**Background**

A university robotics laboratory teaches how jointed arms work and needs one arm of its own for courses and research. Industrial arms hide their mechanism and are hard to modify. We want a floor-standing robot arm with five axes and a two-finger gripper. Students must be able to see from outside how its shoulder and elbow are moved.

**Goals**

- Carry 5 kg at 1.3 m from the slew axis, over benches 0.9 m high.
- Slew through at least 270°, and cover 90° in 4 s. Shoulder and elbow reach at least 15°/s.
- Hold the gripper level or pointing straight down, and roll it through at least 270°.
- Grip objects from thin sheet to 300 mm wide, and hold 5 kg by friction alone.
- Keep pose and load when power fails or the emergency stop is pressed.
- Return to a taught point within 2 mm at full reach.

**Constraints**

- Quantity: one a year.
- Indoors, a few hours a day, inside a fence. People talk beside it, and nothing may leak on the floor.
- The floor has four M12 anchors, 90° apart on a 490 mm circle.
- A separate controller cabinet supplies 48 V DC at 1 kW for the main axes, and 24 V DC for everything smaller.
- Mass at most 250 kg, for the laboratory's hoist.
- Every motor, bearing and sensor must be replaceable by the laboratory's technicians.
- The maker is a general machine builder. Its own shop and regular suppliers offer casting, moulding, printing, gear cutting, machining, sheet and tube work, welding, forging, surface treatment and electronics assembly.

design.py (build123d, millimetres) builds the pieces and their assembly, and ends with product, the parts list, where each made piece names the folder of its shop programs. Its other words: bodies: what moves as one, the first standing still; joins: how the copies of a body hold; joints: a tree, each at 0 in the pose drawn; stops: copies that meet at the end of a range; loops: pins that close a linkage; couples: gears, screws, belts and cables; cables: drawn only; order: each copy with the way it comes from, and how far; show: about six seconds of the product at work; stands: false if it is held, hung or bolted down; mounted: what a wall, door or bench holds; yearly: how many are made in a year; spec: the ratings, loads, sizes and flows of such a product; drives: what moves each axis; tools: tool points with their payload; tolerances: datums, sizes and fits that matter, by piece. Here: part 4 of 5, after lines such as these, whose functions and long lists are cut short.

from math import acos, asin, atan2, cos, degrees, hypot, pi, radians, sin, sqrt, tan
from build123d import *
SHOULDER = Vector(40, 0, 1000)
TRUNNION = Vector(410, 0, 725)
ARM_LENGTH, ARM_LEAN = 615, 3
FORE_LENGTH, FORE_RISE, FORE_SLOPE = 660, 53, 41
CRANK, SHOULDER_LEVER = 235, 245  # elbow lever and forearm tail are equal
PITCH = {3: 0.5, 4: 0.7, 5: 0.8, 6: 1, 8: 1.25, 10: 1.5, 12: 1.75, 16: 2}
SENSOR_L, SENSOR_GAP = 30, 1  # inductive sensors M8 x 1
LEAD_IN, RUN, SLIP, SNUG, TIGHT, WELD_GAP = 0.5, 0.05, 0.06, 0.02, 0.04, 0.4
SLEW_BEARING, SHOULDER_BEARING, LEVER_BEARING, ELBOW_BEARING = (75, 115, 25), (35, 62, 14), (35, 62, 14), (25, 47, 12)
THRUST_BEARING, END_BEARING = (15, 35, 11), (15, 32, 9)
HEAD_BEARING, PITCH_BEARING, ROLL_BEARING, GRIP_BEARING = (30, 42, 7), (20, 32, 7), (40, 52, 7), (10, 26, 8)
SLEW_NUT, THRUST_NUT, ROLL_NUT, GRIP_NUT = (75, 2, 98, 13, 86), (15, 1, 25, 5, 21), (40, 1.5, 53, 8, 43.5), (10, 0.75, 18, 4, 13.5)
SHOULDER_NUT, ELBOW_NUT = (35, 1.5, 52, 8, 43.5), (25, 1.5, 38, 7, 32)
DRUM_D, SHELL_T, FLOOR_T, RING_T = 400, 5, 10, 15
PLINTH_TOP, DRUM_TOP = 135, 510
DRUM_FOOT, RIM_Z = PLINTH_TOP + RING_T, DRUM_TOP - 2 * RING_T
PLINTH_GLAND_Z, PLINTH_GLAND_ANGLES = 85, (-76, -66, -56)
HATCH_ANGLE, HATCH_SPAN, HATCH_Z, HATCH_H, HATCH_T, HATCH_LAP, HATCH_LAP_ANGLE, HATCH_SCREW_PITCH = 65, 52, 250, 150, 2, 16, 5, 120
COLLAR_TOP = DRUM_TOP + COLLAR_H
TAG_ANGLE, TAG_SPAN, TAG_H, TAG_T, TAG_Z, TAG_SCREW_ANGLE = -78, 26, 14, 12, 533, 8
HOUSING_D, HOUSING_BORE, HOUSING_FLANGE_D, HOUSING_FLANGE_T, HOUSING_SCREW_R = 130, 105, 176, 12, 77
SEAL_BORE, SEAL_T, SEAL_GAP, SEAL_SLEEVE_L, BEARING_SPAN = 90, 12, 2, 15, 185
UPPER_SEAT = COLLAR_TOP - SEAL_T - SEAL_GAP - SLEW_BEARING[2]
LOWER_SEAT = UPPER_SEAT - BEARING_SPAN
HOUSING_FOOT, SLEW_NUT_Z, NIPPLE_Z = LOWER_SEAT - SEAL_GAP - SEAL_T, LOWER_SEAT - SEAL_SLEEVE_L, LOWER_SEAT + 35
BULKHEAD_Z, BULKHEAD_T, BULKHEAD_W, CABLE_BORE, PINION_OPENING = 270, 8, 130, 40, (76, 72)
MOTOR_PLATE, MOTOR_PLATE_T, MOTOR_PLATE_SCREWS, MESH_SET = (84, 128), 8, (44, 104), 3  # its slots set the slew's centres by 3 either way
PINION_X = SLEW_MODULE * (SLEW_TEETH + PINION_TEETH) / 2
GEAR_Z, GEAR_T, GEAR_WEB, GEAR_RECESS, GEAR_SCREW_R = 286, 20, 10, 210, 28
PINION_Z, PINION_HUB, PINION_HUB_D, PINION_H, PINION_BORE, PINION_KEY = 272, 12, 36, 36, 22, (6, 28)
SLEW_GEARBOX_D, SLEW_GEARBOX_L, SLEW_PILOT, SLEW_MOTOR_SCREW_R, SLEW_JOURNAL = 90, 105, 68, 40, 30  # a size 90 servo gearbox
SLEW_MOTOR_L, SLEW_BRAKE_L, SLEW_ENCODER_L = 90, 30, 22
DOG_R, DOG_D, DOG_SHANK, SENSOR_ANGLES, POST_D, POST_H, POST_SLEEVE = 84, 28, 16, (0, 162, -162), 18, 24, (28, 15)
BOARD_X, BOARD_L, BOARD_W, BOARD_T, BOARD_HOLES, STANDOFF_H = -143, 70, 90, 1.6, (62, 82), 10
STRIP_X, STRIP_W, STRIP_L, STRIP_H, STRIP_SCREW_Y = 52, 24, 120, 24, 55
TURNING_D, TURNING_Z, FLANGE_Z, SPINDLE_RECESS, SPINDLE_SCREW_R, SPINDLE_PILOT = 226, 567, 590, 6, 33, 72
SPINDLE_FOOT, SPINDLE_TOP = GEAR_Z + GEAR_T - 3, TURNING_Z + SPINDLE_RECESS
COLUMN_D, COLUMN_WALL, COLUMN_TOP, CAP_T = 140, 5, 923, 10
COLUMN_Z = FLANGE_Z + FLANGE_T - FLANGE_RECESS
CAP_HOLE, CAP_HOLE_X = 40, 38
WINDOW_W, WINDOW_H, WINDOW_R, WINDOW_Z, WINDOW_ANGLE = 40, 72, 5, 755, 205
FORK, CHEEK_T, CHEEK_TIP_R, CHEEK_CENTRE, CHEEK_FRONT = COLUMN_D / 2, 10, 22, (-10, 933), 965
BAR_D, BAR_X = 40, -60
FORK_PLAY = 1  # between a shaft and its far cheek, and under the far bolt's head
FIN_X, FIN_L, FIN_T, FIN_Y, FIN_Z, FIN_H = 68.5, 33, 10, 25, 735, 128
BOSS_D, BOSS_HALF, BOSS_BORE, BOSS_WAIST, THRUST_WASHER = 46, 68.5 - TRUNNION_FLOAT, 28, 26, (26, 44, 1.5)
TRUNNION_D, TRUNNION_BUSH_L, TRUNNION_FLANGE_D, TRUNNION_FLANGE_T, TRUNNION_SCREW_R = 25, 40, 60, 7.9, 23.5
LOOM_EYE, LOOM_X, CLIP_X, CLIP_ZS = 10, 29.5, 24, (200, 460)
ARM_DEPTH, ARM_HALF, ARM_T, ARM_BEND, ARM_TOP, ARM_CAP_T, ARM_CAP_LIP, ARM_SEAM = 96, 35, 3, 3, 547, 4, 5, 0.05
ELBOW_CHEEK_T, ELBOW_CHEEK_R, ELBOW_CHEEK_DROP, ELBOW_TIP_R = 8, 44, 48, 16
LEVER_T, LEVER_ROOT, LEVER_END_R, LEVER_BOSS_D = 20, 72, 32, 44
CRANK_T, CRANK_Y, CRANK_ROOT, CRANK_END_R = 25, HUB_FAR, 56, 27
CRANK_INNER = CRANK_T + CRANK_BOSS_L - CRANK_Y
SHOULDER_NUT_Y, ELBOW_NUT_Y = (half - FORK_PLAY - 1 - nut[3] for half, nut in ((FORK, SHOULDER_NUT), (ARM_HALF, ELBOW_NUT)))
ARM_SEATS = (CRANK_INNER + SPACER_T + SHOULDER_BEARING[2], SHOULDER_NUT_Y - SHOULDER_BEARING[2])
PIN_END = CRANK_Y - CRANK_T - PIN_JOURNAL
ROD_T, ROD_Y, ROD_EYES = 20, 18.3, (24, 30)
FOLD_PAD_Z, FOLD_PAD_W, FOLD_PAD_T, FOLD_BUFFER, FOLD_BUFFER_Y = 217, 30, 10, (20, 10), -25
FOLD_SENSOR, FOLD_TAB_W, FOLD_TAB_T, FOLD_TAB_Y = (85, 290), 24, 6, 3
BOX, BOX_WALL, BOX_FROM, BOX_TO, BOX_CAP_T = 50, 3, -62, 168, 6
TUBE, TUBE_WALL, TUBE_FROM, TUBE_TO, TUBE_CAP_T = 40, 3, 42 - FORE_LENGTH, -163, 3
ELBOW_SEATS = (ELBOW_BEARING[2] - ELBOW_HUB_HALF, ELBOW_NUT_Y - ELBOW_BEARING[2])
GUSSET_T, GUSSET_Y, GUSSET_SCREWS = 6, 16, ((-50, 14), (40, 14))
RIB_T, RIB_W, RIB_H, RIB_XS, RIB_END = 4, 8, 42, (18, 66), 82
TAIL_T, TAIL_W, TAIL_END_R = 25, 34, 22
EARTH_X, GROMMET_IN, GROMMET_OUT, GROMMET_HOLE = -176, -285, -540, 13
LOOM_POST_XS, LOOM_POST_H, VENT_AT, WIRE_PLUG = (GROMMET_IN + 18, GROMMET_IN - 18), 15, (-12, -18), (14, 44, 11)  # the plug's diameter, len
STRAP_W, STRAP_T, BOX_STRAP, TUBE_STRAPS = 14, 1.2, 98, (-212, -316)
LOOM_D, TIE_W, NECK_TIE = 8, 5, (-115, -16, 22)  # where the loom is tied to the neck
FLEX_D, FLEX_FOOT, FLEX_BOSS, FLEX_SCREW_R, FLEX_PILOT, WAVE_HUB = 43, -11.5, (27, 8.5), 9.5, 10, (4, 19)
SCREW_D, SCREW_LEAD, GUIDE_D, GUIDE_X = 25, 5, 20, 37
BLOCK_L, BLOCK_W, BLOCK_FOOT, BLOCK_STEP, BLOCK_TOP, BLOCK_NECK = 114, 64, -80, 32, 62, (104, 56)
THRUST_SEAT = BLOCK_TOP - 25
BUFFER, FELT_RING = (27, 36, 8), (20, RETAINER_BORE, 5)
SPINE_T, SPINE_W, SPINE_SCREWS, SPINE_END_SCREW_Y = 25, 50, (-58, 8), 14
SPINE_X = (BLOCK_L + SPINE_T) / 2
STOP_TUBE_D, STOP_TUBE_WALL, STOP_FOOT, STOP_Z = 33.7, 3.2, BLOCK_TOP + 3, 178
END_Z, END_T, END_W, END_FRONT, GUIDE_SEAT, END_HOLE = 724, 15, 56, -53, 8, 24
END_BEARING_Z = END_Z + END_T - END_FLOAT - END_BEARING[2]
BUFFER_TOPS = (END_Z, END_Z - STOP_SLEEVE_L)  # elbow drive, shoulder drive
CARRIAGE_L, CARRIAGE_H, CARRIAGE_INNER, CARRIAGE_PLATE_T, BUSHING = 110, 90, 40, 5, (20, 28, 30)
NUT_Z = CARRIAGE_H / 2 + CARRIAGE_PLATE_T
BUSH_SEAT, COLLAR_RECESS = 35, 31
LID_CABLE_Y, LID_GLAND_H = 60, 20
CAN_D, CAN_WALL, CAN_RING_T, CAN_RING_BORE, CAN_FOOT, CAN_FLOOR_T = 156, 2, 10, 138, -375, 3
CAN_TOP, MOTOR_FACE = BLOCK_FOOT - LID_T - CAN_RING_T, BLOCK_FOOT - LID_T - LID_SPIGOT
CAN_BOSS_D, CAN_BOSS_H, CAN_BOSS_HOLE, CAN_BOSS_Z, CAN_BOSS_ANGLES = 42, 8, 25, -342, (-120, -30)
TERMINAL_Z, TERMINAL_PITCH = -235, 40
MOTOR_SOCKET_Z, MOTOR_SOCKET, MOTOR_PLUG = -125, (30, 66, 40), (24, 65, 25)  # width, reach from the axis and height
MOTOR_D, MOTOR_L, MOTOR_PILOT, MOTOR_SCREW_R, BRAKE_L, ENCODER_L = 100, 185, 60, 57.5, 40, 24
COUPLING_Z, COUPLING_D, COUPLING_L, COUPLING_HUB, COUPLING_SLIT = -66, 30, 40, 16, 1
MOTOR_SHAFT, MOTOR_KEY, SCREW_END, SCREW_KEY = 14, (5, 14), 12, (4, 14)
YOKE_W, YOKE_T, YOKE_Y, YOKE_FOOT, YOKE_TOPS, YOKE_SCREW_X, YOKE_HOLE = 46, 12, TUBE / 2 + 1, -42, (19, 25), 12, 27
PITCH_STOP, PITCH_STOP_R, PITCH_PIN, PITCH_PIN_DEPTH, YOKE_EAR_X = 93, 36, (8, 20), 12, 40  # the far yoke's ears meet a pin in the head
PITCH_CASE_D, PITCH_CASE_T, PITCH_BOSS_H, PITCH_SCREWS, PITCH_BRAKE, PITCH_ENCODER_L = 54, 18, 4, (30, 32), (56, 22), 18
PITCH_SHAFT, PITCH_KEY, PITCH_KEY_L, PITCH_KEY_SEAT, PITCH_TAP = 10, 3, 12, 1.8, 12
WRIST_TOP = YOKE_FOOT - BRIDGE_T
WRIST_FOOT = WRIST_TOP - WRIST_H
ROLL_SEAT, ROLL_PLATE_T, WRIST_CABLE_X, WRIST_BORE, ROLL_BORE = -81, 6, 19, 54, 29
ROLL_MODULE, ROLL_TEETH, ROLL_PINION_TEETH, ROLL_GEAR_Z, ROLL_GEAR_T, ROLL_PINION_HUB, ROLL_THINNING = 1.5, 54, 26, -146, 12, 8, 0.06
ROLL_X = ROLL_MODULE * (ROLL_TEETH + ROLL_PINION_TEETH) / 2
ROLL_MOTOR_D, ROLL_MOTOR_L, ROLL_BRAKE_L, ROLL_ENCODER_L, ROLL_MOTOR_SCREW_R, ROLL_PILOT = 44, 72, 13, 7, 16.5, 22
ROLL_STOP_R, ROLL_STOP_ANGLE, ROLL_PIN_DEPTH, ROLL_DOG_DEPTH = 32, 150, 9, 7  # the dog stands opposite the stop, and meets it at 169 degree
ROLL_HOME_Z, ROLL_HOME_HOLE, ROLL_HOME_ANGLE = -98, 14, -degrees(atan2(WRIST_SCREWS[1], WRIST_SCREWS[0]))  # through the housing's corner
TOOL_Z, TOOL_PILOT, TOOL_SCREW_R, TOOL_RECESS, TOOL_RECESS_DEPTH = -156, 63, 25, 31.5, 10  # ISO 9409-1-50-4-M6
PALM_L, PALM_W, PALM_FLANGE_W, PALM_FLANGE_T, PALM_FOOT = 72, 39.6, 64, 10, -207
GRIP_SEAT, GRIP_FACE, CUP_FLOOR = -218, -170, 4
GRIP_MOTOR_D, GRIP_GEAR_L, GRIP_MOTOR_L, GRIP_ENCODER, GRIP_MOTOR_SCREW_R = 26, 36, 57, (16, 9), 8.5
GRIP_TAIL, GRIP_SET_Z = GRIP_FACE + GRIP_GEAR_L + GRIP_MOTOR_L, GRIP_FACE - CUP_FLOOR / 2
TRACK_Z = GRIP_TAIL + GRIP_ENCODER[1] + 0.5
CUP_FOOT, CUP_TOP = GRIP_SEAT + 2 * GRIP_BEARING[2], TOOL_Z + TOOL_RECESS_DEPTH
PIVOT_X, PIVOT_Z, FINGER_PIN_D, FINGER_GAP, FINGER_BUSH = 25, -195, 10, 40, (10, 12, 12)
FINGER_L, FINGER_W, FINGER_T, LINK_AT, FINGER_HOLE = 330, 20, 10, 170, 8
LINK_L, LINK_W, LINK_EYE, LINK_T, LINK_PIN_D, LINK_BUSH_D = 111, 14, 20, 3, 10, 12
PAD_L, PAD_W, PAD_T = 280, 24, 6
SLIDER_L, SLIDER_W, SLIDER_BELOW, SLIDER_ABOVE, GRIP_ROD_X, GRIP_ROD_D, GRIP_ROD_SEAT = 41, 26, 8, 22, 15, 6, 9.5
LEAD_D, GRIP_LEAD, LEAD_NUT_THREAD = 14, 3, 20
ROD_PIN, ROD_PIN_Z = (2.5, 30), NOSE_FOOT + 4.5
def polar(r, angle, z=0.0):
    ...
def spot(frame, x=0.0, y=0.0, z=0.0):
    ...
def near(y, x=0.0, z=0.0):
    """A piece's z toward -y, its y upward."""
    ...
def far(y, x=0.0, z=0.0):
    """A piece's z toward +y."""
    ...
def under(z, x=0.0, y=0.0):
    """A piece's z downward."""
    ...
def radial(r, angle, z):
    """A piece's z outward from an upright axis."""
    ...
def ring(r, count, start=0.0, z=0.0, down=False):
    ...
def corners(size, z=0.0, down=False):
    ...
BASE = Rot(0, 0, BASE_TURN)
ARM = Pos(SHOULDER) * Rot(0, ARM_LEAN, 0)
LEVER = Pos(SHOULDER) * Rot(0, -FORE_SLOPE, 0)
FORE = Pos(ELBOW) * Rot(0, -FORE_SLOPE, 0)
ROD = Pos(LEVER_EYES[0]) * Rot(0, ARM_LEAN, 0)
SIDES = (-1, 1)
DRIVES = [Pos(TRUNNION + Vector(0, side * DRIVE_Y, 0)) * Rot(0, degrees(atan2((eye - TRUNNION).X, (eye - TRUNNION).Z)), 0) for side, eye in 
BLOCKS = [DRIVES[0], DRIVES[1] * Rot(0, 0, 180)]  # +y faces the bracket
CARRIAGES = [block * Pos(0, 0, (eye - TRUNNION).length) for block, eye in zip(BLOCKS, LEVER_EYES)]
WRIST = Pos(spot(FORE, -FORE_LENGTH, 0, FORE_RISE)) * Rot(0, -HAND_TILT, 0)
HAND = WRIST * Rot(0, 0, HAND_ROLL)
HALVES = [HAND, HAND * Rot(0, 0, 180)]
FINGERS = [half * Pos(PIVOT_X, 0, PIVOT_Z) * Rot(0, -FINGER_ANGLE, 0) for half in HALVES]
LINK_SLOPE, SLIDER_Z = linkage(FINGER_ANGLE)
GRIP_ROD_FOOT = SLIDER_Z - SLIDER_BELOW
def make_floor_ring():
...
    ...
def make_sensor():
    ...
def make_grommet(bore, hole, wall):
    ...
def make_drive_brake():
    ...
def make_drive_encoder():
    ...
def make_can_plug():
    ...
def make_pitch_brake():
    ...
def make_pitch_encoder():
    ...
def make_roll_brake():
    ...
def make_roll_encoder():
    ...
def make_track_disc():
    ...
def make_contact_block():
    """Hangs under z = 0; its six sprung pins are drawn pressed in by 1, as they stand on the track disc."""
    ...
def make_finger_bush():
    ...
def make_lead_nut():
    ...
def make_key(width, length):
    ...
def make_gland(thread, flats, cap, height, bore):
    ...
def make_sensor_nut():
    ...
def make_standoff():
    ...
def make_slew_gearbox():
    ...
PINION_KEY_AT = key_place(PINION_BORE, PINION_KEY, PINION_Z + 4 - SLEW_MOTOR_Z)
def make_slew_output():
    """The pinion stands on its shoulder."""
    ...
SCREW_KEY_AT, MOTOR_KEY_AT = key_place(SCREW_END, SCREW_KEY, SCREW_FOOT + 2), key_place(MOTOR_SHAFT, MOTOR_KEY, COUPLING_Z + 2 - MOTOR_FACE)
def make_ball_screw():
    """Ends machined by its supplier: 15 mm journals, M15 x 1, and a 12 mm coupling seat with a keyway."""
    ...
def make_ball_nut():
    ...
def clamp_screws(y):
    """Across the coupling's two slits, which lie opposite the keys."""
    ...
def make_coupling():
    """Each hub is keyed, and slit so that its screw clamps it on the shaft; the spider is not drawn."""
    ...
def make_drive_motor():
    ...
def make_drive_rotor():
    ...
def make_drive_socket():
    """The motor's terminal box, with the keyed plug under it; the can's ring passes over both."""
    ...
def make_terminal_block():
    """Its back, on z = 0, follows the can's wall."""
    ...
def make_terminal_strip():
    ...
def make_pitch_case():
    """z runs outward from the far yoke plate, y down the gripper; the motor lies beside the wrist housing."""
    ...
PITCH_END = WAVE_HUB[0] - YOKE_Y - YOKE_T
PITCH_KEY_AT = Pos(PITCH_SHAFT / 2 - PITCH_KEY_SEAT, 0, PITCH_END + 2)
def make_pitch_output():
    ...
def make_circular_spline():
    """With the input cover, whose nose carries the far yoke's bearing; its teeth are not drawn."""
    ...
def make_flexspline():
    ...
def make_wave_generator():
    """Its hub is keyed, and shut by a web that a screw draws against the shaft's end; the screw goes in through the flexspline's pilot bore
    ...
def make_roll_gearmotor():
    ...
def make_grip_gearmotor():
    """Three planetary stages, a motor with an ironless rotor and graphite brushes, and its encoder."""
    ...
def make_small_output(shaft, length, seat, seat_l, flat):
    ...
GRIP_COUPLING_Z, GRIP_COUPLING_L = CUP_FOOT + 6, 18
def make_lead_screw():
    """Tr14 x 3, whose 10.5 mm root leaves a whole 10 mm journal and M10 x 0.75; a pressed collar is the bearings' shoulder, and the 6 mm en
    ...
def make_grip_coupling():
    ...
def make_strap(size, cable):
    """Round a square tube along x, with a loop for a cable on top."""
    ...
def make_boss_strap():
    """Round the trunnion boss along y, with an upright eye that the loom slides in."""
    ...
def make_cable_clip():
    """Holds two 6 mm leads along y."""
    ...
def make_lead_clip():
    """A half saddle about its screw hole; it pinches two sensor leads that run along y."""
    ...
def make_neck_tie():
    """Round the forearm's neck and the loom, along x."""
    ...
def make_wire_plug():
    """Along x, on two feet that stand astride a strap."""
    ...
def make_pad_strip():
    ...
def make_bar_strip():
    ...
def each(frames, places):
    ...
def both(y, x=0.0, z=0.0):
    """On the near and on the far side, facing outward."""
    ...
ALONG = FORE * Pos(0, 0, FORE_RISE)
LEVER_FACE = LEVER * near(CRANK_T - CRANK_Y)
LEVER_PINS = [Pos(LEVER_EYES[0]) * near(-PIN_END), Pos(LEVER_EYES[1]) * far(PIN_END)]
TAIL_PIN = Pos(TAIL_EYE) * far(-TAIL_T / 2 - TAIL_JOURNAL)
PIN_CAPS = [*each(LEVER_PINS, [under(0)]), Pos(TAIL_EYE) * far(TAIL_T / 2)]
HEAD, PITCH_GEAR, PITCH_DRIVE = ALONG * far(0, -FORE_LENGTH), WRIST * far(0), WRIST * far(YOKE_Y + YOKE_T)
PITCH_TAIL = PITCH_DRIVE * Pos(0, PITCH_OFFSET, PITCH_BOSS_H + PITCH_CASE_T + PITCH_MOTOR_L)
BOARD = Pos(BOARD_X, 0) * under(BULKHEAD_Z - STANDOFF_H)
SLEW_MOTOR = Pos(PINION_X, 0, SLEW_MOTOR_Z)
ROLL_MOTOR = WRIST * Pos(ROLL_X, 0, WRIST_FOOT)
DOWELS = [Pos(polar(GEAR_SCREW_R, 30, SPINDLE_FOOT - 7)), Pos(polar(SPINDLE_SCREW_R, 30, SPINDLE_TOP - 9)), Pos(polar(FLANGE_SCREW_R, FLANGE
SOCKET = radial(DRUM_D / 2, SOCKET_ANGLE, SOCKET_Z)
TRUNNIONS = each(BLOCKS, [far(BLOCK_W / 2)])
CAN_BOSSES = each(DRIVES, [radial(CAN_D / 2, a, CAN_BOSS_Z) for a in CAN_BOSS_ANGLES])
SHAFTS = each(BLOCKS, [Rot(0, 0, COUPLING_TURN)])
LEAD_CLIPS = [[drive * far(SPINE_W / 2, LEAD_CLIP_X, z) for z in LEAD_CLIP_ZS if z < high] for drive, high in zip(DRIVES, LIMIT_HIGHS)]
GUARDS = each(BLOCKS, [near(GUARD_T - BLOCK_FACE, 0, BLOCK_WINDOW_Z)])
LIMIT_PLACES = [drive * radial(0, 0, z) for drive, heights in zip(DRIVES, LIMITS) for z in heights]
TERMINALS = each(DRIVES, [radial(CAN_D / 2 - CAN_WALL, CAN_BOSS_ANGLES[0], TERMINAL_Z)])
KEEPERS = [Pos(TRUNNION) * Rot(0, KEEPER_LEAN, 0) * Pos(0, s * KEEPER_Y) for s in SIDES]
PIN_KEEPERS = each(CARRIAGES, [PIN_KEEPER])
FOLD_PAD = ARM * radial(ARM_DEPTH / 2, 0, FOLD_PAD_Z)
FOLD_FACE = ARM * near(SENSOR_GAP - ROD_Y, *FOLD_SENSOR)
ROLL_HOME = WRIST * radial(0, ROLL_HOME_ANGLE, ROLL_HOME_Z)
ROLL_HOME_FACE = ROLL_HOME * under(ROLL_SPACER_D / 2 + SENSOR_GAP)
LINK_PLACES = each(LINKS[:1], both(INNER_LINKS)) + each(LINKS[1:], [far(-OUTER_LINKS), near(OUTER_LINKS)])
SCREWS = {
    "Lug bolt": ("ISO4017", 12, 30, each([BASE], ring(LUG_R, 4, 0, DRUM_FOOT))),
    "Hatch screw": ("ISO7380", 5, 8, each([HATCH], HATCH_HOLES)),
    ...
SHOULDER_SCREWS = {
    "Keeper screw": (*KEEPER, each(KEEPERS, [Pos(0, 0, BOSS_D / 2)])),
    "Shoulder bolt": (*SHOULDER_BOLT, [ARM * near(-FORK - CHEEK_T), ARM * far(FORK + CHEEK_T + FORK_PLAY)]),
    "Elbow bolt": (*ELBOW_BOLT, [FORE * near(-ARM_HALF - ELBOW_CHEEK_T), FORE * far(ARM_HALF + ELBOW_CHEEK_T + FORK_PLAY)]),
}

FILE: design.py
# Sizes and places of each kind of bearing
BEARINGS = {
    "Slew": ((*SLEW_BEARING, 14), [Pos(0, 0, UPPER_SEAT), under(LOWER_SEAT + SLEW_BEARING[2])]),  # back to back
    "Shoulder": (SHOULDER_BEARING, [ARM * near(ARM_SEATS[0]), ARM * far(ARM_SEATS[1])]),
    "Lever": (LEVER_BEARING, [LEVER * far(-CRANK_Y), LEVER * near(CRANK_INNER)]),
    "Elbow": (ELBOW_BEARING, [FORE * near(ELBOW_SEATS[0]), FORE * far(ELBOW_SEATS[1])]),
    "Thrust": (THRUST_BEARING, each(DRIVES, [Pos(0, 0, THRUST_SEAT + k * THRUST_BEARING[2]) for k in (1, 0)])),
    "End": (END_BEARING, each(DRIVES, [Pos(0, 0, END_BEARING_Z)])),
    "Head": (HEAD_BEARING, [WRIST * far(-TUBE / 2)]),
    "Pitch": (PITCH_BEARING, [WRIST * far(YOKE_Y)]),
    "Roll": (ROLL_BEARING, each([WRIST], [Pos(0, 0, z) for z in (ROLL_SEAT, WRIST_FOOT)])),
    "Grip": (GRIP_BEARING, each([HAND], [Pos(0, 0, GRIP_SEAT + k * GRIP_BEARING[2]) for k in (0, 1)])),
}

def placed(places, piece):
    return [place * piece for place in places]


def screws(name):
    *size, places = SCREWS[name]
    return placed(places, make_screw(*size))


def shoulder_screws(name):
    *size, places = SHOULDER_SCREWS[name]
    return placed(places, make_shoulder_screw(*size))


def rings(name, which):
    size, places = BEARINGS[name]
    return placed(places, make_rings(*size)[which])


if __name__ == "__main__":
    assembly = Compound(children=[
        BASE * make_floor_ring(),  # Floor ring-1
        Pos(0, 0, FLOOR_T) * make_plinth_shell(),  # Plinth shell-1
        BASE * Pos(0, 0, PLINTH_TOP - RING_T) * make_plinth_ring(),  # Plinth ring-1
        BASE * Pos(0, 0, PLINTH_TOP) * make_foot_ring(),  # Foot ring-1
        Pos(0, 0, DRUM_FOOT) * make_drum_shell(),  # Drum shell-1
        HATCH * make_hatch_cover(),  # Hatch cover-1
        Pos(0, 0, RIM_Z) * make_drum_rim(),  # Drum rim-1
        Pos(0, 0, BULKHEAD_Z) * make_bulkhead(),  # Bulkhead-1
        Pos(0, 0, DRUM_TOP - RING_T) * make_top_plate(),  # Top plate-1
        Pos(0, 0, DRUM_TOP) * make_collar(),  # Collar-1
        Pos(0, 0, TAG_Z) * Rot(0, 0, TAG_ANGLE) * make_red_tag(),  # Red tag-1
        Pos(0, 0, HOUSING_FOOT) * make_bearing_housing(),  # Bearing housing-1
        radial(HOUSING_D / 2, HATCH_ANGLE, NIPPLE_Z) * make_grease_nipple(),  # Grease nipple-1
        *placed([Pos(0, 0, z) for z in (COLLAR_TOP - SEAL_T, HOUSING_FOOT)], make_sleeve(SEAL_BORE - SLIP, SLEW_BEARING[1], SEAL_T, 1)),  # Slew seal
        SLEW_MOTOR * make_motor_plate(),  # Motor plate-1
        *placed(each([SLEW_MOTOR], corners(MOTOR_PLATE_SCREWS, 0, True)), make_sleeve(8.4, 16, 1.6)),  # Motor plate washer
        SLEW_MOTOR * make_slew_gearbox(),  # Slew gearbox-1
        SLEW_MOTOR * under(-SLEW_GEARBOX_L) * make_slew_motor(),  # Slew motor-1
        SLEW_MOTOR * under(-SLEW_GEARBOX_L - SLEW_MOTOR_L) * make_slew_brake(),  # Slew brake-1
        SLEW_MOTOR * under(-SLEW_GEARBOX_L - SLEW_MOTOR_L - SLEW_BRAKE_L) * make_slew_encoder(),  # Slew encoder-1
        SLEW_MOTOR * make_slew_output(),  # Slew output-1
        SLEW_MOTOR * PINION_KEY_AT * make_key(*PINION_KEY),  # Pinion key-1
        Pos(PINION_X, 0, PINION_Z) * make_slew_pinion(),  # Slew pinion-1
        *placed([Pos(polar(DOG_R, a, GEAR_Z - SENSOR_GAP)) for a in SENSOR_ANGLES], make_sensor()),  # Slew sensor
        *placed([Pos(polar(DOG_R, a)) * under(BULKHEAD_Z) for a in SENSOR_ANGLES], make_sensor_nut()),  # Slew sensor nut
        Pos(-DOG_R, 0, BULKHEAD_Z) * make_stop_post(),  # Stop post-1
        under(BULKHEAD_Z + POST_H, -DOG_R) * make_sleeve(POST_D + RUN, *POST_SLEEVE),  # Post sleeve-1
        *placed(each([BOARD], corners(BOARD_HOLES, -STANDOFF_H)), make_standoff()),  # Standoff
        BOARD * make_junction_board(),  # Junction board-1
        Pos(STRIP_X, 0, BULKHEAD_Z) * make_terminal_strip(),  # Terminal strip-1
        SOCKET * make_gland(25, 34, 36, 34, 16),  # Base socket-1
        *placed([radial(DRUM_D / 2, a, PLINTH_GLAND_Z) for a in PLINTH_GLAND_ANGLES], make_gland(16, 19, 21.2, 25, 10)),  # Plinth gland
        Pos(0, 0, SPINDLE_FOOT) * make_spindle(),  # Spindle-1
        Pos(0, 0, SLEW_NUT_Z) * make_seal_sleeve(),  # Seal sleeve-1
        under(SLEW_NUT_Z) * make_locknut(*SLEW_NUT),  # Slew nut-1
        Pos(0, 0, GEAR_Z) * make_slew_gear(),  # Slew gear-1
        Pos(DOG_R, 0, GEAR_Z) * make_slew_dog(),  # Slew dog-1
        *placed(DOWELS, make_dowel(8, 16)),  # Dowel
        Pos(0, 0, TURNING_Z) * make_turning_flange(),  # Turning flange-1
        Pos(0, 0, FLANGE_Z) * make_column_flange(),  # Column flange-1
        Pos(0, 0, COLUMN_Z) * Rot(0, 0, WINDOW_ANGLE) * make_column_tube(),  # Column tube-1
        Pos(0, 0, COLUMN_TOP) * make_column_cap(),  # Column cap-1
        Pos(CAP_HOLE_X, 0, COLUMN_TOP + CAP_T) * make_grommet(CAP_HOLE - 8, CAP_HOLE, CAP_T),  # Cap grommet-1
        near(FORK, BAR_X, COLUMN_TOP + CAP_T + BAR_D / 2) * make_cross_bar(),  # Cross bar-1
        *placed([Pos(SHOULDER) * near(y) for y in (-FORK, FORK + CHEEK_T)], make_shoulder_cheek()),  # Shoulder cheek
        *placed([near(y, FIN_X, FIN_Z) for y in (FIN_T - FIN_Y, FIN_Y)], make_column_fin()),  # Column fin
        Pos(TRUNNION) * near(-FIN_Y) * make_near_bracket(),  # Near bracket-1
        Pos(TRUNNION) * near(FIN_Y) * make_far_bracket(),  # Far bracket-1
        Pos(TRUNNION) * near(BOSS_HALF) * make_trunnion_boss(),  # Trunnion boss-1
        *placed(each([Pos(TRUNNION)], both(BOSS_HALF - TRUNNION_BUSH_L)), make_sleeve(TRUNNION_D, BOSS_BORE, TRUNNION_BUSH_L, 0.3)),  # Trunnion bush
        *placed(each([Pos(TRUNNION)], both(BOSS_HALF)), make_sleeve(*THRUST_WASHER)),  # Thrust washer
        *placed(each(KEEPERS, [under(-BOSS_D / 2)]), make_sleeve(6.4, 12, 1.6)),  # Keeper washer
        *placed(each(KEEPERS, [under(-BOSS_D / 2 - 1.6)]), make_keeper_nut()),  # Keeper nut
        Pos(TRUNNION) * make_boss_strap(),  # Boss strap-1
        ARM * far(0) * make_shoulder_shaft(),  # Shoulder shaft-1
        ARM * far(LEVER_BEARING[2] - CRANK_Y) * make_lever_spacer(),  # Lever spacer-1
        ARM * far(CRANK_INNER) * make_shoulder_spacer(),  # Shoulder spacer-1
        ARM * far(ARM_SEATS[0]) * make_arm_spacer(),  # Arm spacer-1
        ARM * far(SHOULDER_NUT_Y) * make_locknut(*SHOULDER_NUT),  # Shoulder nut-1
        ARM * far(0) * make_arm_hub(),  # Arm hub-1
        *placed([ARM * Rot(0, 0, turn) * near(ARM_HALF) for turn in (180, 0)], make_arm_shell()),  # Arm shell
        ARM * Pos(0, 0, ARM_TOP) * make_arm_cap(),  # Arm cap-1
        FOLD_PAD * make_fold_pad(),  # Fold pad-1
        FOLD_PAD * Pos(0, FOLD_BUFFER_Y, FOLD_PAD_T) * make_fold_buffer(),  # Fold buffer-1
        ARM * near(FOLD_TAB_Y, *FOLD_SENSOR) * make_fold_tab(),  # Fold tab-1
        FOLD_FACE * make_sensor(),  # Fold sensor-1
        ARM * far(FOLD_TAB_Y, *FOLD_SENSOR) * make_sensor_nut(),  # Fold sensor nut-1
        *placed([ARM * near(y, 0, ARM_LENGTH) for y in (-ARM_HALF, ARM_HALF + ELBOW_CHEEK_T)], make_elbow_cheek()),  # Elbow cheek
        ARM * near(PIN_END + 0.2 + LEVER_T) * make_shoulder_lever(),  # Shoulder lever-1
        ARM * near(CRANK_Y, SHOULDER_LEVER) * make_lever_boss(),  # Lever boss-1
        *placed([ARM * far(ARM_HALF, CLIP_X, z) for z in CLIP_ZS], make_cable_clip()),  # Cable clip
        *placed(LEVER_PINS, make_lever_pin()),  # Lever pin
        *placed(PIN_CAPS, make_pin_cap()),  # Pin cap
        FORE * far(0) * make_elbow_pin(),  # Elbow pin-1
        FORE * far(ELBOW_SEATS[0]) * make_elbow_spacer(),  # Elbow spacer-1
        FORE * far(ELBOW_NUT_Y) * make_locknut(*ELBOW_NUT),  # Elbow nut-1
        LEVER_FACE * make_elbow_lever(),  # Elbow lever-1
        LEVER * near(-CRANK_Y) * make_lever_cover(),  # Lever cover-1
        ROD * near(-ROD_Y) * make_push_rod(),  # Push rod-1
        *placed([*(ROD * near(-ROD_Y - ROD_T, 0, z) for z in (0, ARM_LENGTH)), *each(CARRIAGES, [far(BUSH_SEAT)])], make_link_bush()),  # Link bush
        ALONG * make_forearm_box(),  # Forearm box-1
        ALONG * radial(-BOX_FROM, 180, 0) * make_front_cap(),  # Front cap-1
        ALONG * radial(BOX_TO, 0, 0) * make_rear_cap(),  # Rear cap-1
        ALONG * make_forearm_neck(),  # Forearm neck-1
        ALONG * make_forearm_tube(),  # Forearm tube-1
        ALONG * radial(TUBE_TO, 0, 0) * make_tube_cap(),  # Tube cap-1
        FORE * far(0) * make_elbow_hub(),  # Elbow hub-1
        *placed([FORE * near(y) for y in (-GUSSET_Y, GUSSET_Y + GUSSET_T)], make_elbow_gusset()),  # Elbow gusset
        *placed([ALONG * near(y) for y in (-BOX / 2, BOX / 2 + RIB_T)], make_box_rib()),  # Box rib
        FORE * near(TAIL_T / 2, CRANK) * make_tail(),  # Tail-1
        TAIL_PIN * make_tail_pin(),  # Tail pin-1
        TAIL_PIN * under(0) * make_tail_cap(),  # Tail cap-1
        ALONG * near(0, -FORE_LENGTH) * make_wrist_head(),  # Wrist head-1
        HEAD * Pos(PITCH_STOP_R, 0, TUBE / 2 - PITCH_PIN_DEPTH) * make_dowel(*PITCH_PIN),  # Pitch stop-1
        HEAD * make_circular_spline(),  # Circular spline-1
        PITCH_GEAR * make_flexspline(),  # Flexspline-1
        PITCH_GEAR * make_wave_generator(),  # Wave generator-1
        PITCH_GEAR * Pos(0, 0, -YOKE_Y - YOKE_T) * make_dowel(FLEX_PILOT, 28),  # Yoke dowel-1
        *placed([ALONG * Pos(GROMMET_IN, 0, TUBE / 2), ALONG * under(-TUBE / 2, GROMMET_OUT)], make_grommet(8, GROMMET_HOLE, TUBE_WALL)),  # Grommet
        ALONG * Pos(BOX_STRAP, 0, 0) * make_strap(BOX, LOOM_D),  # Box strap-1
        ALONG * Pos(NECK_TIE[0], 0, 0) * make_neck_tie(),  # Neck tie-1
        *placed([ALONG * under(0, x) for x in TUBE_STRAPS], make_strap(TUBE, 14)),  # Tube strap
        *placed([ALONG * Pos(x, 0, TUBE / 2) for x in LOOM_POST_XS], make_post_nut()),  # Post nut
        ALONG * Pos(TUBE_STRAPS[0], 0, TUBE / 2) * make_wire_plug(),  # Wire plug-1
        *placed(BLOCKS, make_lower_block()),  # Lower block
        *placed(GUARDS, make_coupling_guard()),  # Coupling guard
        *placed(TRUNNIONS, make_trunnion()),  # Trunnion
        *placed(each(DRIVES, [Pos(0, 0, BLOCK_TOP)]), make_retainer()),  # Retainer
        *placed(each(DRIVES, [under(STOP_FOOT)]), make_sleeve(*FELT_RING)),  # Felt ring
        *placed(each(DRIVES, [Pos(0, 0, STOP_FOOT)]), make_stop_tube()),  # Stop tube
        DRIVES[1] * under(END_Z) * make_stop_sleeve(),  # Stop sleeve-1
        *placed([drive * place for drive, top in zip(DRIVES, BUFFER_TOPS) for place in (under(top), Pos(0, 0, STOP_Z))], make_sleeve(*BUFFER)),  # Buffer
        *placed(each(DRIVES, [Pos(s * GUIDE_X, 0, THRUST_SEAT) for s in SIDES]), make_guide_rod()),  # Guide rod
        *placed(each(DRIVES, [Pos(SPINE_X, 0, 0)]), make_spine()),  # Spine
        *placed(each(LIMIT_PLACES, [under(CARRIAGE_L / 2 + SENSOR_GAP)]), make_sensor()),  # Limit sensor
        *placed(each(LIMIT_PLACES, [Pos(0, 0, SPINE_X + SPINE_T / 2)]), make_sensor_nut()),  # Limit sensor nut
        *placed(LEAD_CLIPS[0] + LEAD_CLIPS[1], make_lead_clip()),  # Lead clip
        *placed(each(DRIVES, [Pos(0, 0, END_Z)]), make_end_plate()),  # End plate
        *placed(each(DRIVES, [Pos(0, 0, END_Z + END_T)]), make_end_cover()),  # End cover
        *placed(CARRIAGES, make_carriage()),  # Carriage
        *placed(each(CARRIAGES, [Pos(0, 0, CARRIAGE_H / 2)]), make_carriage_plate()),  # Carriage plate
        *placed(PIN_KEEPERS, make_pin_keeper()),  # Pin keeper
        *placed(each(CARRIAGES, [place for s in SIDES for place in (under(CARRIAGE_H / 2, s * GUIDE_X), Pos(s * GUIDE_X, 0, -CARRIAGE_H / 2))]), make_sleeve(GUIDE_D + 0.04, *BUSHING[1:], 0.3)),  # Ball bushing
        *placed(SHAFTS, make_ball_screw()),  # Ball screw
        *placed(each(SHAFTS, [SCREW_KEY_AT]), make_key(*SCREW_KEY)),  # Screw key
        *placed(each(CARRIAGES, [Pos(0, 0, NUT_Z)]), make_ball_nut()),  # Ball nut
        *placed(each(DRIVES, [under(THRUST_SEAT)]), make_locknut(*THRUST_NUT)),  # Thrust nut
        *placed(each(SHAFTS, [Pos(0, 0, COUPLING_Z)]), make_coupling()),  # Coupling
        *placed(each(DRIVES, [Pos(0, 0, BLOCK_FOOT)]), make_can_lid()),  # Can lid
        *placed(each(DRIVES, [Pos(0, LID_CABLE_Y, BLOCK_FOOT)]), make_gland(12, 15, 16.8, LID_GLAND_H, 7)),  # Lid gland
        *placed(each(DRIVES, [Pos(0, 0, MOTOR_FACE)]), make_drive_motor()),  # Drive motor
        *placed(each(SHAFTS, [Pos(0, 0, MOTOR_FACE)]), make_drive_rotor()),  # Drive rotor
        *placed(each(SHAFTS, [Pos(0, 0, MOTOR_FACE) * MOTOR_KEY_AT]), make_key(*MOTOR_KEY)),  # Motor key
        *placed(each(DRIVES, [under(MOTOR_FACE - MOTOR_L)]), make_drive_brake()),  # Drive brake
        *placed(each(DRIVES, [under(MOTOR_FACE - MOTOR_L - BRAKE_L)]), make_drive_encoder()),  # Drive encoder
        *placed(each(DRIVES, [Pos(0, 0, MOTOR_SOCKET_Z)]), make_drive_socket()),  # Drive socket
        *placed(each(DRIVES, [Pos(0, 0, CAN_TOP)]), make_can_ring()),  # Can ring
        *placed(each(DRIVES, [Pos(0, 0, CAN_TUBE_Z)]), make_can_tube()),  # Can tube
        *placed(each(DRIVES, [Pos(0, 0, CAN_FOOT)]), make_can_floor()),  # Can floor
        *placed(CAN_BOSSES, make_can_boss()),  # Can boss
        *placed(each(CAN_BOSSES[::2], [Pos(0, 0, CAN_BOSS_H)]), make_gland(20, 30, 42, 16, 10)),  # Can gland
        *placed(each(CAN_BOSSES[1::2], [Pos(0, 0, CAN_BOSS_H)]), make_can_plug()),  # Can plug
        *placed(TERMINALS, make_terminal_block()),  # Terminal block
        WRIST * near(-YOKE_Y) * make_near_yoke(),  # Near yoke-1
        WRIST * Rot(0, 0, 180) * near(-YOKE_Y) * make_far_yoke(),  # Far yoke-1
        PITCH_DRIVE * make_pitch_case(),  # Pitch gearmotor-1
        PITCH_TAIL * make_pitch_brake(),  # Pitch brake-1
        PITCH_TAIL * Pos(0, 0, PITCH_BRAKE[1]) * make_pitch_encoder(),  # Pitch encoder-1
        PITCH_DRIVE * make_pitch_output(),  # Pitch output-1
        PITCH_DRIVE * PITCH_KEY_AT * make_key(PITCH_KEY, PITCH_KEY_L),  # Pitch key-1
        WRIST * Pos(0, 0, WRIST_TOP) * make_wrist_bridge(),  # Wrist bridge-1
        WRIST * Pos(0, 0, WRIST_TOP) * make_contact_block(),  # Contact block-1
        WRIST * Pos(0, 0, WRIST_FOOT) * make_wrist_housing(),  # Wrist housing-1
        WRIST * Pos(0, 0, WRIST_FOOT - ROLL_PLATE_T) * make_roll_plate(),  # Roll plate-1
        WRIST * Pos(polar(ROLL_STOP_R, ROLL_STOP_ANGLE)) * under(WRIST_FOOT + ROLL_PIN_DEPTH) * make_dowel(6, 20),  # Roll stop-1
        ROLL_HOME_FACE * make_sensor(),  # Roll sensor-1
        ROLL_HOME * Pos(0, 0, WRIST_CORNER) * make_sensor_nut(),  # Roll sensor nut-1
        ROLL_MOTOR * make_roll_gearmotor(),  # Roll gearmotor-1
        ROLL_MOTOR * Pos(0, 0, ROLL_MOTOR_L) * make_roll_brake(),  # Roll brake-1
        ROLL_MOTOR * Pos(0, 0, ROLL_MOTOR_L + ROLL_BRAKE_L) * make_roll_encoder(),  # Roll encoder-1
        ROLL_MOTOR * make_small_output(12, WRIST_FOOT - ROLL_GEAR_Z + ROLL_PINION_HUB, 10, ROLL_GEAR_T + ROLL_PINION_HUB, 1),  # Roll output-1
        WRIST * Pos(ROLL_X, 0, ROLL_GEAR_Z) * make_roll_pinion(),  # Roll pinion-1
        HAND * Pos(0, 0, TOOL_Z) * make_roll_spindle(),  # Roll spindle-1
        HAND * Pos(0, 0, ROLL_SPACER_Z) * Rot(0, 0, ROLL_HOME_ANGLE) * make_roll_spacer(),  # Roll spacer-1

        HAND * Pos(0, 0, ROLL_NUT_Z) * make_roll_nut(),  # Roll nut-1
        HAND * Pos(polar(ROLL_STOP_R, ROLL_STOP_ANGLE + 180, ROLL_GEAR_Z + ROLL_GEAR_T - ROLL_DOG_DEPTH)) * make_dowel(6, 12),  # Roll dog-1
        HAND * Pos(polar(TOOL_SCREW_R, 45, TOOL_Z - 4)) * make_dowel(6, 10),  # Tool dowel-1
        HAND * make_palm(),  # Palm-1
        HAND * Pos(0, 0, CUP_FOOT) * make_motor_cup(),  # Motor cup-1
        HAND * Pos(0, 0, GRIP_FACE) * make_grip_gearmotor(),  # Grip gearmotor-1
        HAND * Pos(0, 0, GRIP_TAIL) * make_track_holder(),  # Track holder-1
        HAND * Pos(0, 0, TRACK_Z) * make_track_disc(),  # Track disc-1
        HAND * Pos(0, 0, GRIP_FACE) * make_small_output(6, GRIP_FACE - GRIP_COUPLING_Z - GRIP_COUPLING_L / 2 - 1, 6, GRIP_COUPLING_L / 2, 0.5),  # Grip output-1
        HAND * Pos(0, 0, GRIP_COUPLING_Z) * make_grip_coupling(),  # Grip coupling-1
        HAND * make_lead_screw(),  # Lead screw-1
        HAND * Pos(0, 0, CUP_FOOT) * make_locknut(*GRIP_NUT),  # Grip locknut-1
        HAND * Pos(0, 0, SLIDER_Z + SLIDER_ABOVE) * make_lead_nut(),  # Lead nut-1
        *placed(each(HALVES, [Pos(GRIP_ROD_X, 0, GRIP_ROD_FOOT)]), make_grip_rod()),  # Grip rod
        *placed(each(HALVES, [far(-ROD_PIN[1] / 2, GRIP_ROD_X, ROD_PIN_Z)]), make_sleeve(1.5, *ROD_PIN, 0.2)),  # Rod pin
        *placed(each(HALVES, [far(-PALM_W / 2, PIVOT_X, PIVOT_Z), near(PALM_W / 2, PIVOT_X, PIVOT_Z)]), make_finger_bush()),  # Finger bush
        HAND * Pos(0, 0, SLIDER_Z) * make_slider(),  # Slider-1
        *placed(each(LINK_PLACES, [Pos(LINK_L, 0, 0)]), make_link_sleeve()),  # Link sleeve
        *placed(LINK_PLACES, make_finger_link()),  # Finger link
        *placed(each(FINGERS, [near(y) for y in (-FINGER_GAP / 2, FINGER_GAP / 2 + FINGER_T)]), make_finger_bar()),  # Finger bar
        *placed(each(FINGERS, [Pos(-FINGER_W / 2, s * PAD_SCREW_Y, 1 - FINGER_L) for s in SIDES]), make_bar_strip()),  # Bar strip
        *placed(each(FINGERS, both(FINGER_GAP / 2)), make_finger_pin()),  # Finger pin
        *placed(each(FINGERS, [near(0, 0, -LINK_AT)]), make_link_pin()),  # Link pin
        *placed(each(FINGERS, [under(-FINGER_L)]), make_pad()),  # Pad
        *placed(each(FINGERS, [under(-FINGER_L, -PAD_W / 2)]), make_pad_strip()),  # Pad strip
        *rings("Slew", 0),  # Slew inner ring
        *rings("Slew", 1),  # Slew outer ring
        *rings("Shoulder", 0),  # Shoulder inner ring
        *rings("Shoulder", 1),  # Shoulder outer ring
        *rings("Lever", 0),  # Lever inner ring
        *rings("Lever", 1),  # Lever outer ring
        *rings("Elbow", 0),  # Elbow inner ring
        *rings("Elbow", 1),  # Elbow outer ring
        *rings("Thrust", 0),  # Thrust inner ring
        *rings("Thrust", 1),  # Thrust outer ring
        *rings("End", 0),  # End inner ring
        *rings("End", 1),  # End outer ring
        *rings("Head", 0),  # Head inner ring
        *rings("Head", 1),  # Head outer ring
        *rings("Pitch", 0),  # Pitch inner ring
        *rings("Pitch", 1),  # Pitch outer ring
        *rings("Roll", 0),  # Roll inner ring
        *rings("Roll", 1),  # Roll outer ring
        *rings("Grip", 0),  # Grip inner ring
        *rings("Grip", 1),  # Grip outer ring
        *screws("Lug bolt"),  # Lug bolt
        *screws("Hatch screw"),  # Hatch screw
        *screws("Rim screw"),  # Rim screw
        *screws("Collar screw"),  # Collar screw
        *screws("Housing screw"),  # Housing screw
        *screws("Tag screw"),  # Tag screw
        *screws("Slew motor screw"),  # Slew motor screw
        *screws("Motor plate screw"),  # Motor plate screw
        *screws("Pinion screw"),  # Pinion screw
        *screws("Board screw"),  # Board screw
        *screws("Strip screw"),  # Strip screw
        *screws("Gear screw"),  # Gear screw
        *screws("Spindle screw"),  # Spindle screw
        *screws("Column screw"),  # Column screw
        *screws("Bracket screw"),  # Bracket screw
        *shoulder_screws("Keeper screw"),  # Keeper screw
        *shoulder_screws("Shoulder bolt"),  # Shoulder bolt
        *shoulder_screws("Elbow bolt"),  # Elbow bolt
        *screws("Cover screw"),  # Cover screw
        *screws("Pin screw"),  # Pin screw
        *screws("Anchor screw"),  # Anchor screw
        *screws("Earth screw"),  # Earth screw
        *screws("Vent screw"),  # Vent screw
        *screws("Loom post"),  # Loom post
        *screws("Head screw"),  # Head screw
        *screws("Trunnion screw"),  # Trunnion screw
        *screws("Retainer screw"),  # Retainer screw
        *screws("Nut screw"),  # Nut screw
        *screws("Spine screw"),  # Spine screw
        *screws("Rod stud"),  # Rod stud
        *screws("Guide screw"),  # Guide screw
        *screws("Pin keeper screw"),  # Pin keeper screw
        *screws("End screw"),  # End screw
        *screws("Lid screw"),  # Lid screw
        *screws("Motor screw"),  # Motor screw
        *screws("Can screw"),  # Can screw
        *screws("Coupling screw"),  # Coupling screw
        *screws("Lead clip screw"),  # Lead clip screw
        *screws("Guard screw"),  # Guard screw
        *screws("Terminal screw"),  # Terminal screw
        *screws("Pitch screw"),  # Pitch screw
        *screws("Spline screw"),  # Spline screw
        *screws("Flexspline screw"),  # Flexspline screw
        *screws("Wave screw"),  # Wave screw
        *screws("Contact screw"),  # Contact screw
        *screws("Yoke screw"),  # Yoke screw
        *screws("Bridge screw"),  # Bridge screw
        *screws("Ear screw"),  # Ear screw
        *screws("Roll plate screw"),  # Roll plate screw
        *screws("Roll motor screw"),  # Roll motor screw
        *screws("Roll pinion screw"),  # Roll pinion screw
        *screws("Tool screw"),  # Tool screw
        *screws("Grip motor screw"),  # Grip motor screw
        *screws("Cup screw"),  # Cup screw
        *screws("Rod screw"),  # Rod screw
        *screws("Link screw"),  # Link screw
        *screws("Finger screw"),  # Finger screw
        *screws("Pad screw"),  # Pad screw
    ])


# ---- The product
S235, C45, ALUMINIUM, BRONZE = "mild steel S235", "steel C45", "aluminium 6061-T6", "phosphor bronze"
BLACK, WHITE, YELLOW, DARK, BRIGHT = "#141416 paint", "#e9e9e4 paint", "#c9970c paint", "#35373c paint", "steel"
MADE = {
    (S235, BLACK): "Floor ring, Plinth shell, Plinth ring, Foot ring, Drum shell, Hatch cover, Drum rim, Bulkhead, Motor plate, Stop post, Top plate",
    (S235, DARK): "Collar, Bearing housing",
    (S235, WHITE): "Column flange, Column tube, Column cap, Cross bar, Shoulder cheek, Column fin, Near bracket, Far bracket, Trunnion boss, Arm hub, Arm shell, Arm cap, Elbow cheek, "
                   "Fold pad, Fold tab, Shoulder lever, Lever boss, Lever cover, Forearm box, Front cap, Rear cap, Forearm neck, Forearm tube, Tube cap, Elbow hub, Elbow gusset, Box rib, Tail",
    (S235, YELLOW): "End cover, Can ring, Can tube, Can floor, Can boss",
    (S235, "blackened steel"): "Pin cap, Tail cap, Coupling guard, Stop tube, Stop sleeve, Pin keeper",
    (S235, "zinc steel"): "Finger link",
    (C45, BRIGHT): "Spindle, Seal sleeve, Turning flange, Slew gear, Slew dog, Slew pinion, Shoulder shaft, Shoulder spacer, Lever spacer, Arm spacer, Elbow pin, Elbow spacer, Lever pin, Tail pin, "
                   "Trunnion, Roll spacer, Finger pin, Link pin",
    (C45, "blackened steel"): "Roll spindle, Roll nut, Roll pinion, Retainer",
    ("hardened shaft steel", BRIGHT): "Guide rod",
    ("stainless steel 304", "stainless steel"): "Grip rod",
    (BRONZE, "nickel"): "Slider",
    (BRONZE, "bronze"): "Link sleeve",
    (ALUMINIUM, WHITE): "Elbow lever, Push rod, Wrist head",
    (ALUMINIUM, YELLOW): "Lower block, Spine, End plate, Carriage, Can lid",
    (ALUMINIUM, BLACK): "Near yoke, Far yoke, Wrist housing, Roll plate, Palm",
    (ALUMINIUM, "aluminium"): "Carriage plate, Wrist bridge, Motor cup, Track holder, Finger bar, Pad",
    ("PETG", "#d8352a plastic"): "Red tag",
    ("FR4", "green"): "Junction board",
}


def thread(male, d, pitch, place, length):
    """From a place down its -z."""
    return {"male": male, "d": d, "pitch": pitch, "from": place.position, "to": spot(place, z=-length)}


def tapped(d, places, length):
    return [thread(False, d, PITCH[d], place, length) for place in places]


def nut_thread(size):
    return [thread(False, size[0], size[1], under(0), size[3])]


def bought(name, finish, grams, threads=None, **more):
    return {"bought": name, "finish": finish, "grams": grams, **({"threads": threads} if threads else {}), **more}


SLEW_UNIT = "planetary gear motor 48 V 200 W 3000 rpm, size 90 gearbox 100:1 of 7 arcmin for 100 Nm and 3.2 kN radial, with 24 V 0.4 Nm spring brake and 500-line encoder with index"
DRIVE_UNIT = "DC servo motor 48 V 300 W 1000 rpm with 24 V 4 Nm spring brake, 1000-line encoder and terminal box with keyed plug"
SCREW_UNIT = "ball screw 25 x 5 with flanged nut and wipers, ends machined"
PITCH_UNIT = "flat offset gear motor 24 V 60 W 4:1, 0.7 Nm 750 rpm, with spring brake and multi-turn absolute encoder"
WAVE_UNIT = "strain wave gear size 17, 120:1, 51 Nm average and 70 Nm peak, with input cover, keyed blind input hub and tapped clamp ring"
ROLL_UNIT = "planetary gear motor 24 V 30 W 5.5 Nm 21 rpm with spring brake and encoder"
GRIP_UNIT = "planetary gear motor 26 x 102, 24 V 45 W 62:1, 2.4 Nm 140 rpm, with encoder"
LEAD_UNIT = "lead screw Tr14 x 3 with bronze nut, end machined and collared"
SENSOR = "inductive sensor M8 x 1, 24 V PNP, 2 mm on all metals"
ORIGIN = Pos(0, 0, 0)
BOUGHT = {
    "Slew seal": bought("radial shaft seal 90 x 115 x 12", "black rubber", 60, material="rubber NBR"),
    "Slew gearbox": bought(SLEW_UNIT, "aluminium", 3400, tapped(6, ring(SLEW_MOTOR_SCREW_R, 4, 45), 15)),
    "Slew motor": bought(SLEW_UNIT, BLACK, 2600),
    "Slew brake": bought(SLEW_UNIT, DARK, 400),
    "Slew encoder": bought(SLEW_UNIT, "black plastic", 90),
    "Slew output": bought(SLEW_UNIT, BRIGHT, 470),
    "Pinion key": bought("parallel key DIN 6885 6 x 6 x 28", BRIGHT, 8),
    "Motor key": bought("parallel key DIN 6885 5 x 5 x 14", BRIGHT, 3),
    "Screw key": bought("parallel key DIN 6885 4 x 4 x 14", BRIGHT, 2),
    **dict.fromkeys(("Slew sensor", "Limit sensor", "Fold sensor", "Roll sensor"), bought(SENSOR, "nickel", 15, [thread(True, 8, 1, ORIGIN, SENSOR_L)])),
    **dict.fromkeys(("Slew sensor nut", "Limit sensor nut", "Fold sensor nut", "Roll sensor nut"), bought("jam nut M8 x 1", "nickel", 2, [thread(False, 8, 1, under(0), 3)])),
    "Grease nipple": bought("grease nipple DIN 71412 A M6 x 1", "zinc steel", 3, [thread(True, 6, 1, ORIGIN, 5.5)]),
    "Post sleeve": bought("urethane sleeve 18 x 28 x 15", "red plastic", 7, material="TPU"),
    "Standoff": bought("hexagon standoff M3 x 10, male and female", "brass", 2, [thread(True, 3, 0.5, ORIGIN, 6), *tapped(3, [Pos(0, 0, STANDOFF_H)], 7)]),
    "Base socket": bought("circular socket M25 x 1.5, 55 poles of 5 A, with keyed plug", "#55585c paint", 130, [thread(True, 25, 1.5, ORIGIN, 8)]),
    "Plinth gland": bought("cable gland M16 x 1.5", "black plastic", 7, [thread(True, 16, 1.5, ORIGIN, 8)]),
    "Can gland": bought("cable gland M20 x 1.5 with wide cap", "black plastic", 22, [thread(True, 20, 1.5, ORIGIN, 8)]),
    "Lid gland": bought("cable gland M12 x 1.5, its seal with two holes of 3", "black plastic", 4, [thread(True, 12, 1.5, ORIGIN, 8)]),
    "Can plug": bought("blanking plug M20 x 1.5", "#c9970c plastic", 6, [thread(True, 20, 1.5, ORIGIN, 8)]),
    "Terminal block": bought("terminal block, 16 poles in two rows, 17 A", "grey plastic", 35, tapped(5, [Pos(s * TERMINAL_PITCH / 2, 0) for s in SIDES], 11)),
    "Terminal strip": bought("terminal strip, 56 poles in two rows, 17 A", "grey plastic", 160),
    "Slew nut": bought("locknut KM15, M75 x 2", BRIGHT, 290, nut_thread(SLEW_NUT)),
    "Shoulder nut": bought("locknut KM7, M35 x 1.5", BRIGHT, 55, nut_thread(SHOULDER_NUT)),
    "Elbow nut": bought("locknut KM5, M25 x 1.5", BRIGHT, 27, nut_thread(ELBOW_NUT)),
    "Thrust nut": bought("locknut KM2, M15 x 1", BRIGHT, 10, nut_thread(THRUST_NUT)),
    "Grip locknut": bought("locknut KM0, M10 x 0.75", BRIGHT, 4, nut_thread(GRIP_NUT)),
    "Dowel": {"bought": "ISO2338 8x16"},
    "Tool dowel": {"bought": "ISO2338 6x10"},
    "Pitch stop": {"bought": "ISO2338 8x20"},
    "Yoke dowel": {"bought": "ISO2338 10x28"},
    "Roll stop": {"bought": "ISO2338 6x20"},
    "Roll dog": {"bought": "ISO2338 6x12"},
    "Motor plate washer": {"bought": "ISO7089 M8"},
    "Keeper washer": {"bought": "ISO7089 M6"},
    "Keeper nut": {"bought": "ISO7040 M6"},
    "Post nut": {"bought": "ISO4032 M5", "finish": "blackened steel"},
    "Wire plug": bought("in-line locking plug, one pole of 16 A, on a self-adhesive holder", "black plastic", 9),
    "Trunnion bush": bought("PTFE-lined steel bush ISO 3547 25 x 28 x 40", "grey steel", 36),
    "Thrust washer": bought("PTFE-lined steel thrust washer ISO 6525 26 x 44 x 1.5", "grey steel", 11),
    "Link bush": bought("PTFE-lined flanged steel bush ISO 3547 20 x 23 x 21.5", "grey steel", 19),
    "Grommet": bought("rubber grommet 8 x 13", "black rubber", 2, material="rubber"),
    "Cap grommet": bought("rubber grommet 32 x 40 for 10 mm plate", "black rubber", 10, material="rubber"),
    "Cable clip": bought("self-adhesive cable clip 25 x 14", "white plastic", 1, material="PA6"),
    "Lead clip": bought("screw-on half saddle for two 3 mm leads", "black plastic", 0.5, material="PA6"),
    "Neck tie": bought("cable tie 5 mm", "black plastic", 1, material="PA6", flexible=True),
    "Boss strap": bought("cable strap 14 mm with cross eye", "black plastic", 4, material="PA6", flexible=True),
    "Box strap": bought("cable strap 14 mm, long", "black plastic", 4, material="PA6", flexible=True),
    "Tube strap": bought("cable strap 14 mm", "black plastic", 3, material="PA6", flexible=True),
    "Buffer": bought("urethane buffer ring 27 x 36 x 8", "black rubber", 4, material="TPU"),
    "Fold buffer": bought("urethane bump stop 20 x 10 with M6 stud", "white plastic", 9, [thread(True, 6, 1, ORIGIN, 8)], material="TPU"),
    "Felt ring": bought("oiled felt ring 20 x 27 x 5", "#2c2c2e felt", 1, material="felt"),
    "Ball bushing": bought("linear ball bushing KH2030-PP", BRIGHT, 33),
    "Ball screw": bought(SCREW_UNIT, "blackened steel", 2550, [thread(True, *THRUST_NUT[:2], Pos(0, 0, THRUST_SEAT), 10)]),
    "Ball nut": bought(SCREW_UNIT, "#74787e steel", 330),
    "Coupling": bought("backlash-free jaw coupling 30 x 40, 12.5 Nm, clamp hubs with keyways, bores 12 and 14", "aluminium", 55, tapped(3, clamp_screws(-COUPLING_SLIT / 2), 8)),
    "Drive motor": bought(DRIVE_UNIT, BLACK, 4300, tapped(6, ring(MOTOR_SCREW_R, 4, 45), 12)),
    "Drive rotor": bought(DRIVE_UNIT, BRIGHT, 1900),
    "Drive brake": bought(DRIVE_UNIT, DARK, 800),
    "Drive encoder": bought(DRIVE_UNIT, "black plastic", 90),
    "Drive socket": bought(DRIVE_UNIT, "black plastic", 50),
    "Pitch gearmotor": bought(PITCH_UNIT, BLACK, 950, tapped(4, corners(PITCH_SCREWS, 0, True), 12)),
    "Pitch brake": bought(PITCH_UNIT, BLACK, 220),
    "Pitch encoder": bought(PITCH_UNIT, "black plastic", 35),
    "Pitch output": bought(PITCH_UNIT, BRIGHT, 100, tapped(4, [under(PITCH_END)], PITCH_TAP)),
    "Pitch key": bought("parallel key DIN 6885 3 x 3 x 12", BRIGHT, 1),
    "Circular spline": bought(WAVE_UNIT, BRIGHT, 160),
    "Flexspline": bought(WAVE_UNIT, BRIGHT, 45, tapped(5, ring(FLEX_SCREW_R, 6, 0, FLEX_FOOT, True), FLEX_BOSS[1])),
    "Wave generator": bought(WAVE_UNIT, BRIGHT, 65),
    "Contact block": bought("contact block of a face slip ring, 6 sprung pins of 5 A", "black plastic", 32),
    "Track disc": bought("track disc of a face slip ring, 6 gold rings of 5 A", "black plastic", 5),
    "Roll gearmotor": bought(ROLL_UNIT, BLACK, 520, tapped(4, ring(ROLL_MOTOR_SCREW_R, 4, 45, 0, True), 10)),
    "Roll brake": bought(ROLL_UNIT, BLACK, 80),
    "Roll encoder": bought(ROLL_UNIT, "black plastic", 10),
    "Roll output": bought(ROLL_UNIT, BRIGHT, 40),
    "Grip gearmotor": bought(GRIP_UNIT, BLACK, 280, tapped(3, ring(GRIP_MOTOR_SCREW_R, 2, 0, 0, True), 10)),
    "Grip output": bought(GRIP_UNIT, BRIGHT, 10),
    "Grip coupling": bought("steel Oldham coupling 17 x 18, 3 Nm, 6 mm D bores", BRIGHT, 24),
    "Lead screw": bought(LEAD_UNIT, BRIGHT, 130, [thread(True, *GRIP_NUT[:2], Pos(0, 0, GRIP_COUPLING_Z), GRIP_COUPLING_Z - CUP_FOOT)]),
    "Lead nut": bought(LEAD_UNIT, "bronze", 28, [thread(True, LEAD_NUT_THREAD, 1, ORIGIN, 14)]),
    "Rod pin": bought("spring pin ISO 8752 2.5 x 30", "blackened steel", 1),
    "Finger bush": bought("sintered bronze bush 10 x 12 x 12", "bronze", 3, material="sintered bronze"),
    "Pad strip": bought("self-adhesive rubber strip 6 x 2, 270 long", "black rubber", 4, material="rubber"),
    "Bar strip": bought("self-adhesive rubber strip 10 x 3, 145 long", "grey rubber", 5, material="rubber"),
}
BEARING_NAMES = {"Slew": ("taper roller bearing 32015", 900), "Shoulder": ("ball bearing 6007-2RS", 155), "Lever": ("ball bearing 6007-2RS", 155), "Elbow": ("ball bearing 6005-2RS", 80),
                 "Thrust": ("angular contact ball bearing 7202", 45), "End": ("ball bearing 6002-2RS", 30), "Head": ("ball bearing 61806-2RS", 25), "Pitch": ("ball bearing 61804-2RS", 18),
                 "Roll": ("ball bearing 61808-2RS", 33), "Grip": ("angular contact ball bearing 7000", 19)}
PIECES = {name: {"folder": name.lower().replace(" ", "_"), "material": material, "finish": finish} for (material, finish), names in MADE.items() for name in names.split(", ")}
PIECES["Column tube"]["inside"] = "blackened steel"
PIECES["Roll spindle"]["threads"] = [thread(True, *ROLL_NUT[:2], Pos(0, 0, ROLL_SPINDLE_L), ROLL_NUT[3])]
PIECES["Roll nut"]["threads"] = nut_thread(ROLL_NUT)
PIECES["Shoulder shaft"]["threads"] = [thread(True, *SHOULDER_NUT[:2], Pos(0, 0, FORK - FORK_PLAY), SHOULDER_NUT[3])]
PIECES["Elbow pin"]["threads"] = [thread(True, *ELBOW_NUT[:2], Pos(0, 0, ARM_HALF - FORK_PLAY), ELBOW_NUT[3])]
PIECES |= BOUGHT
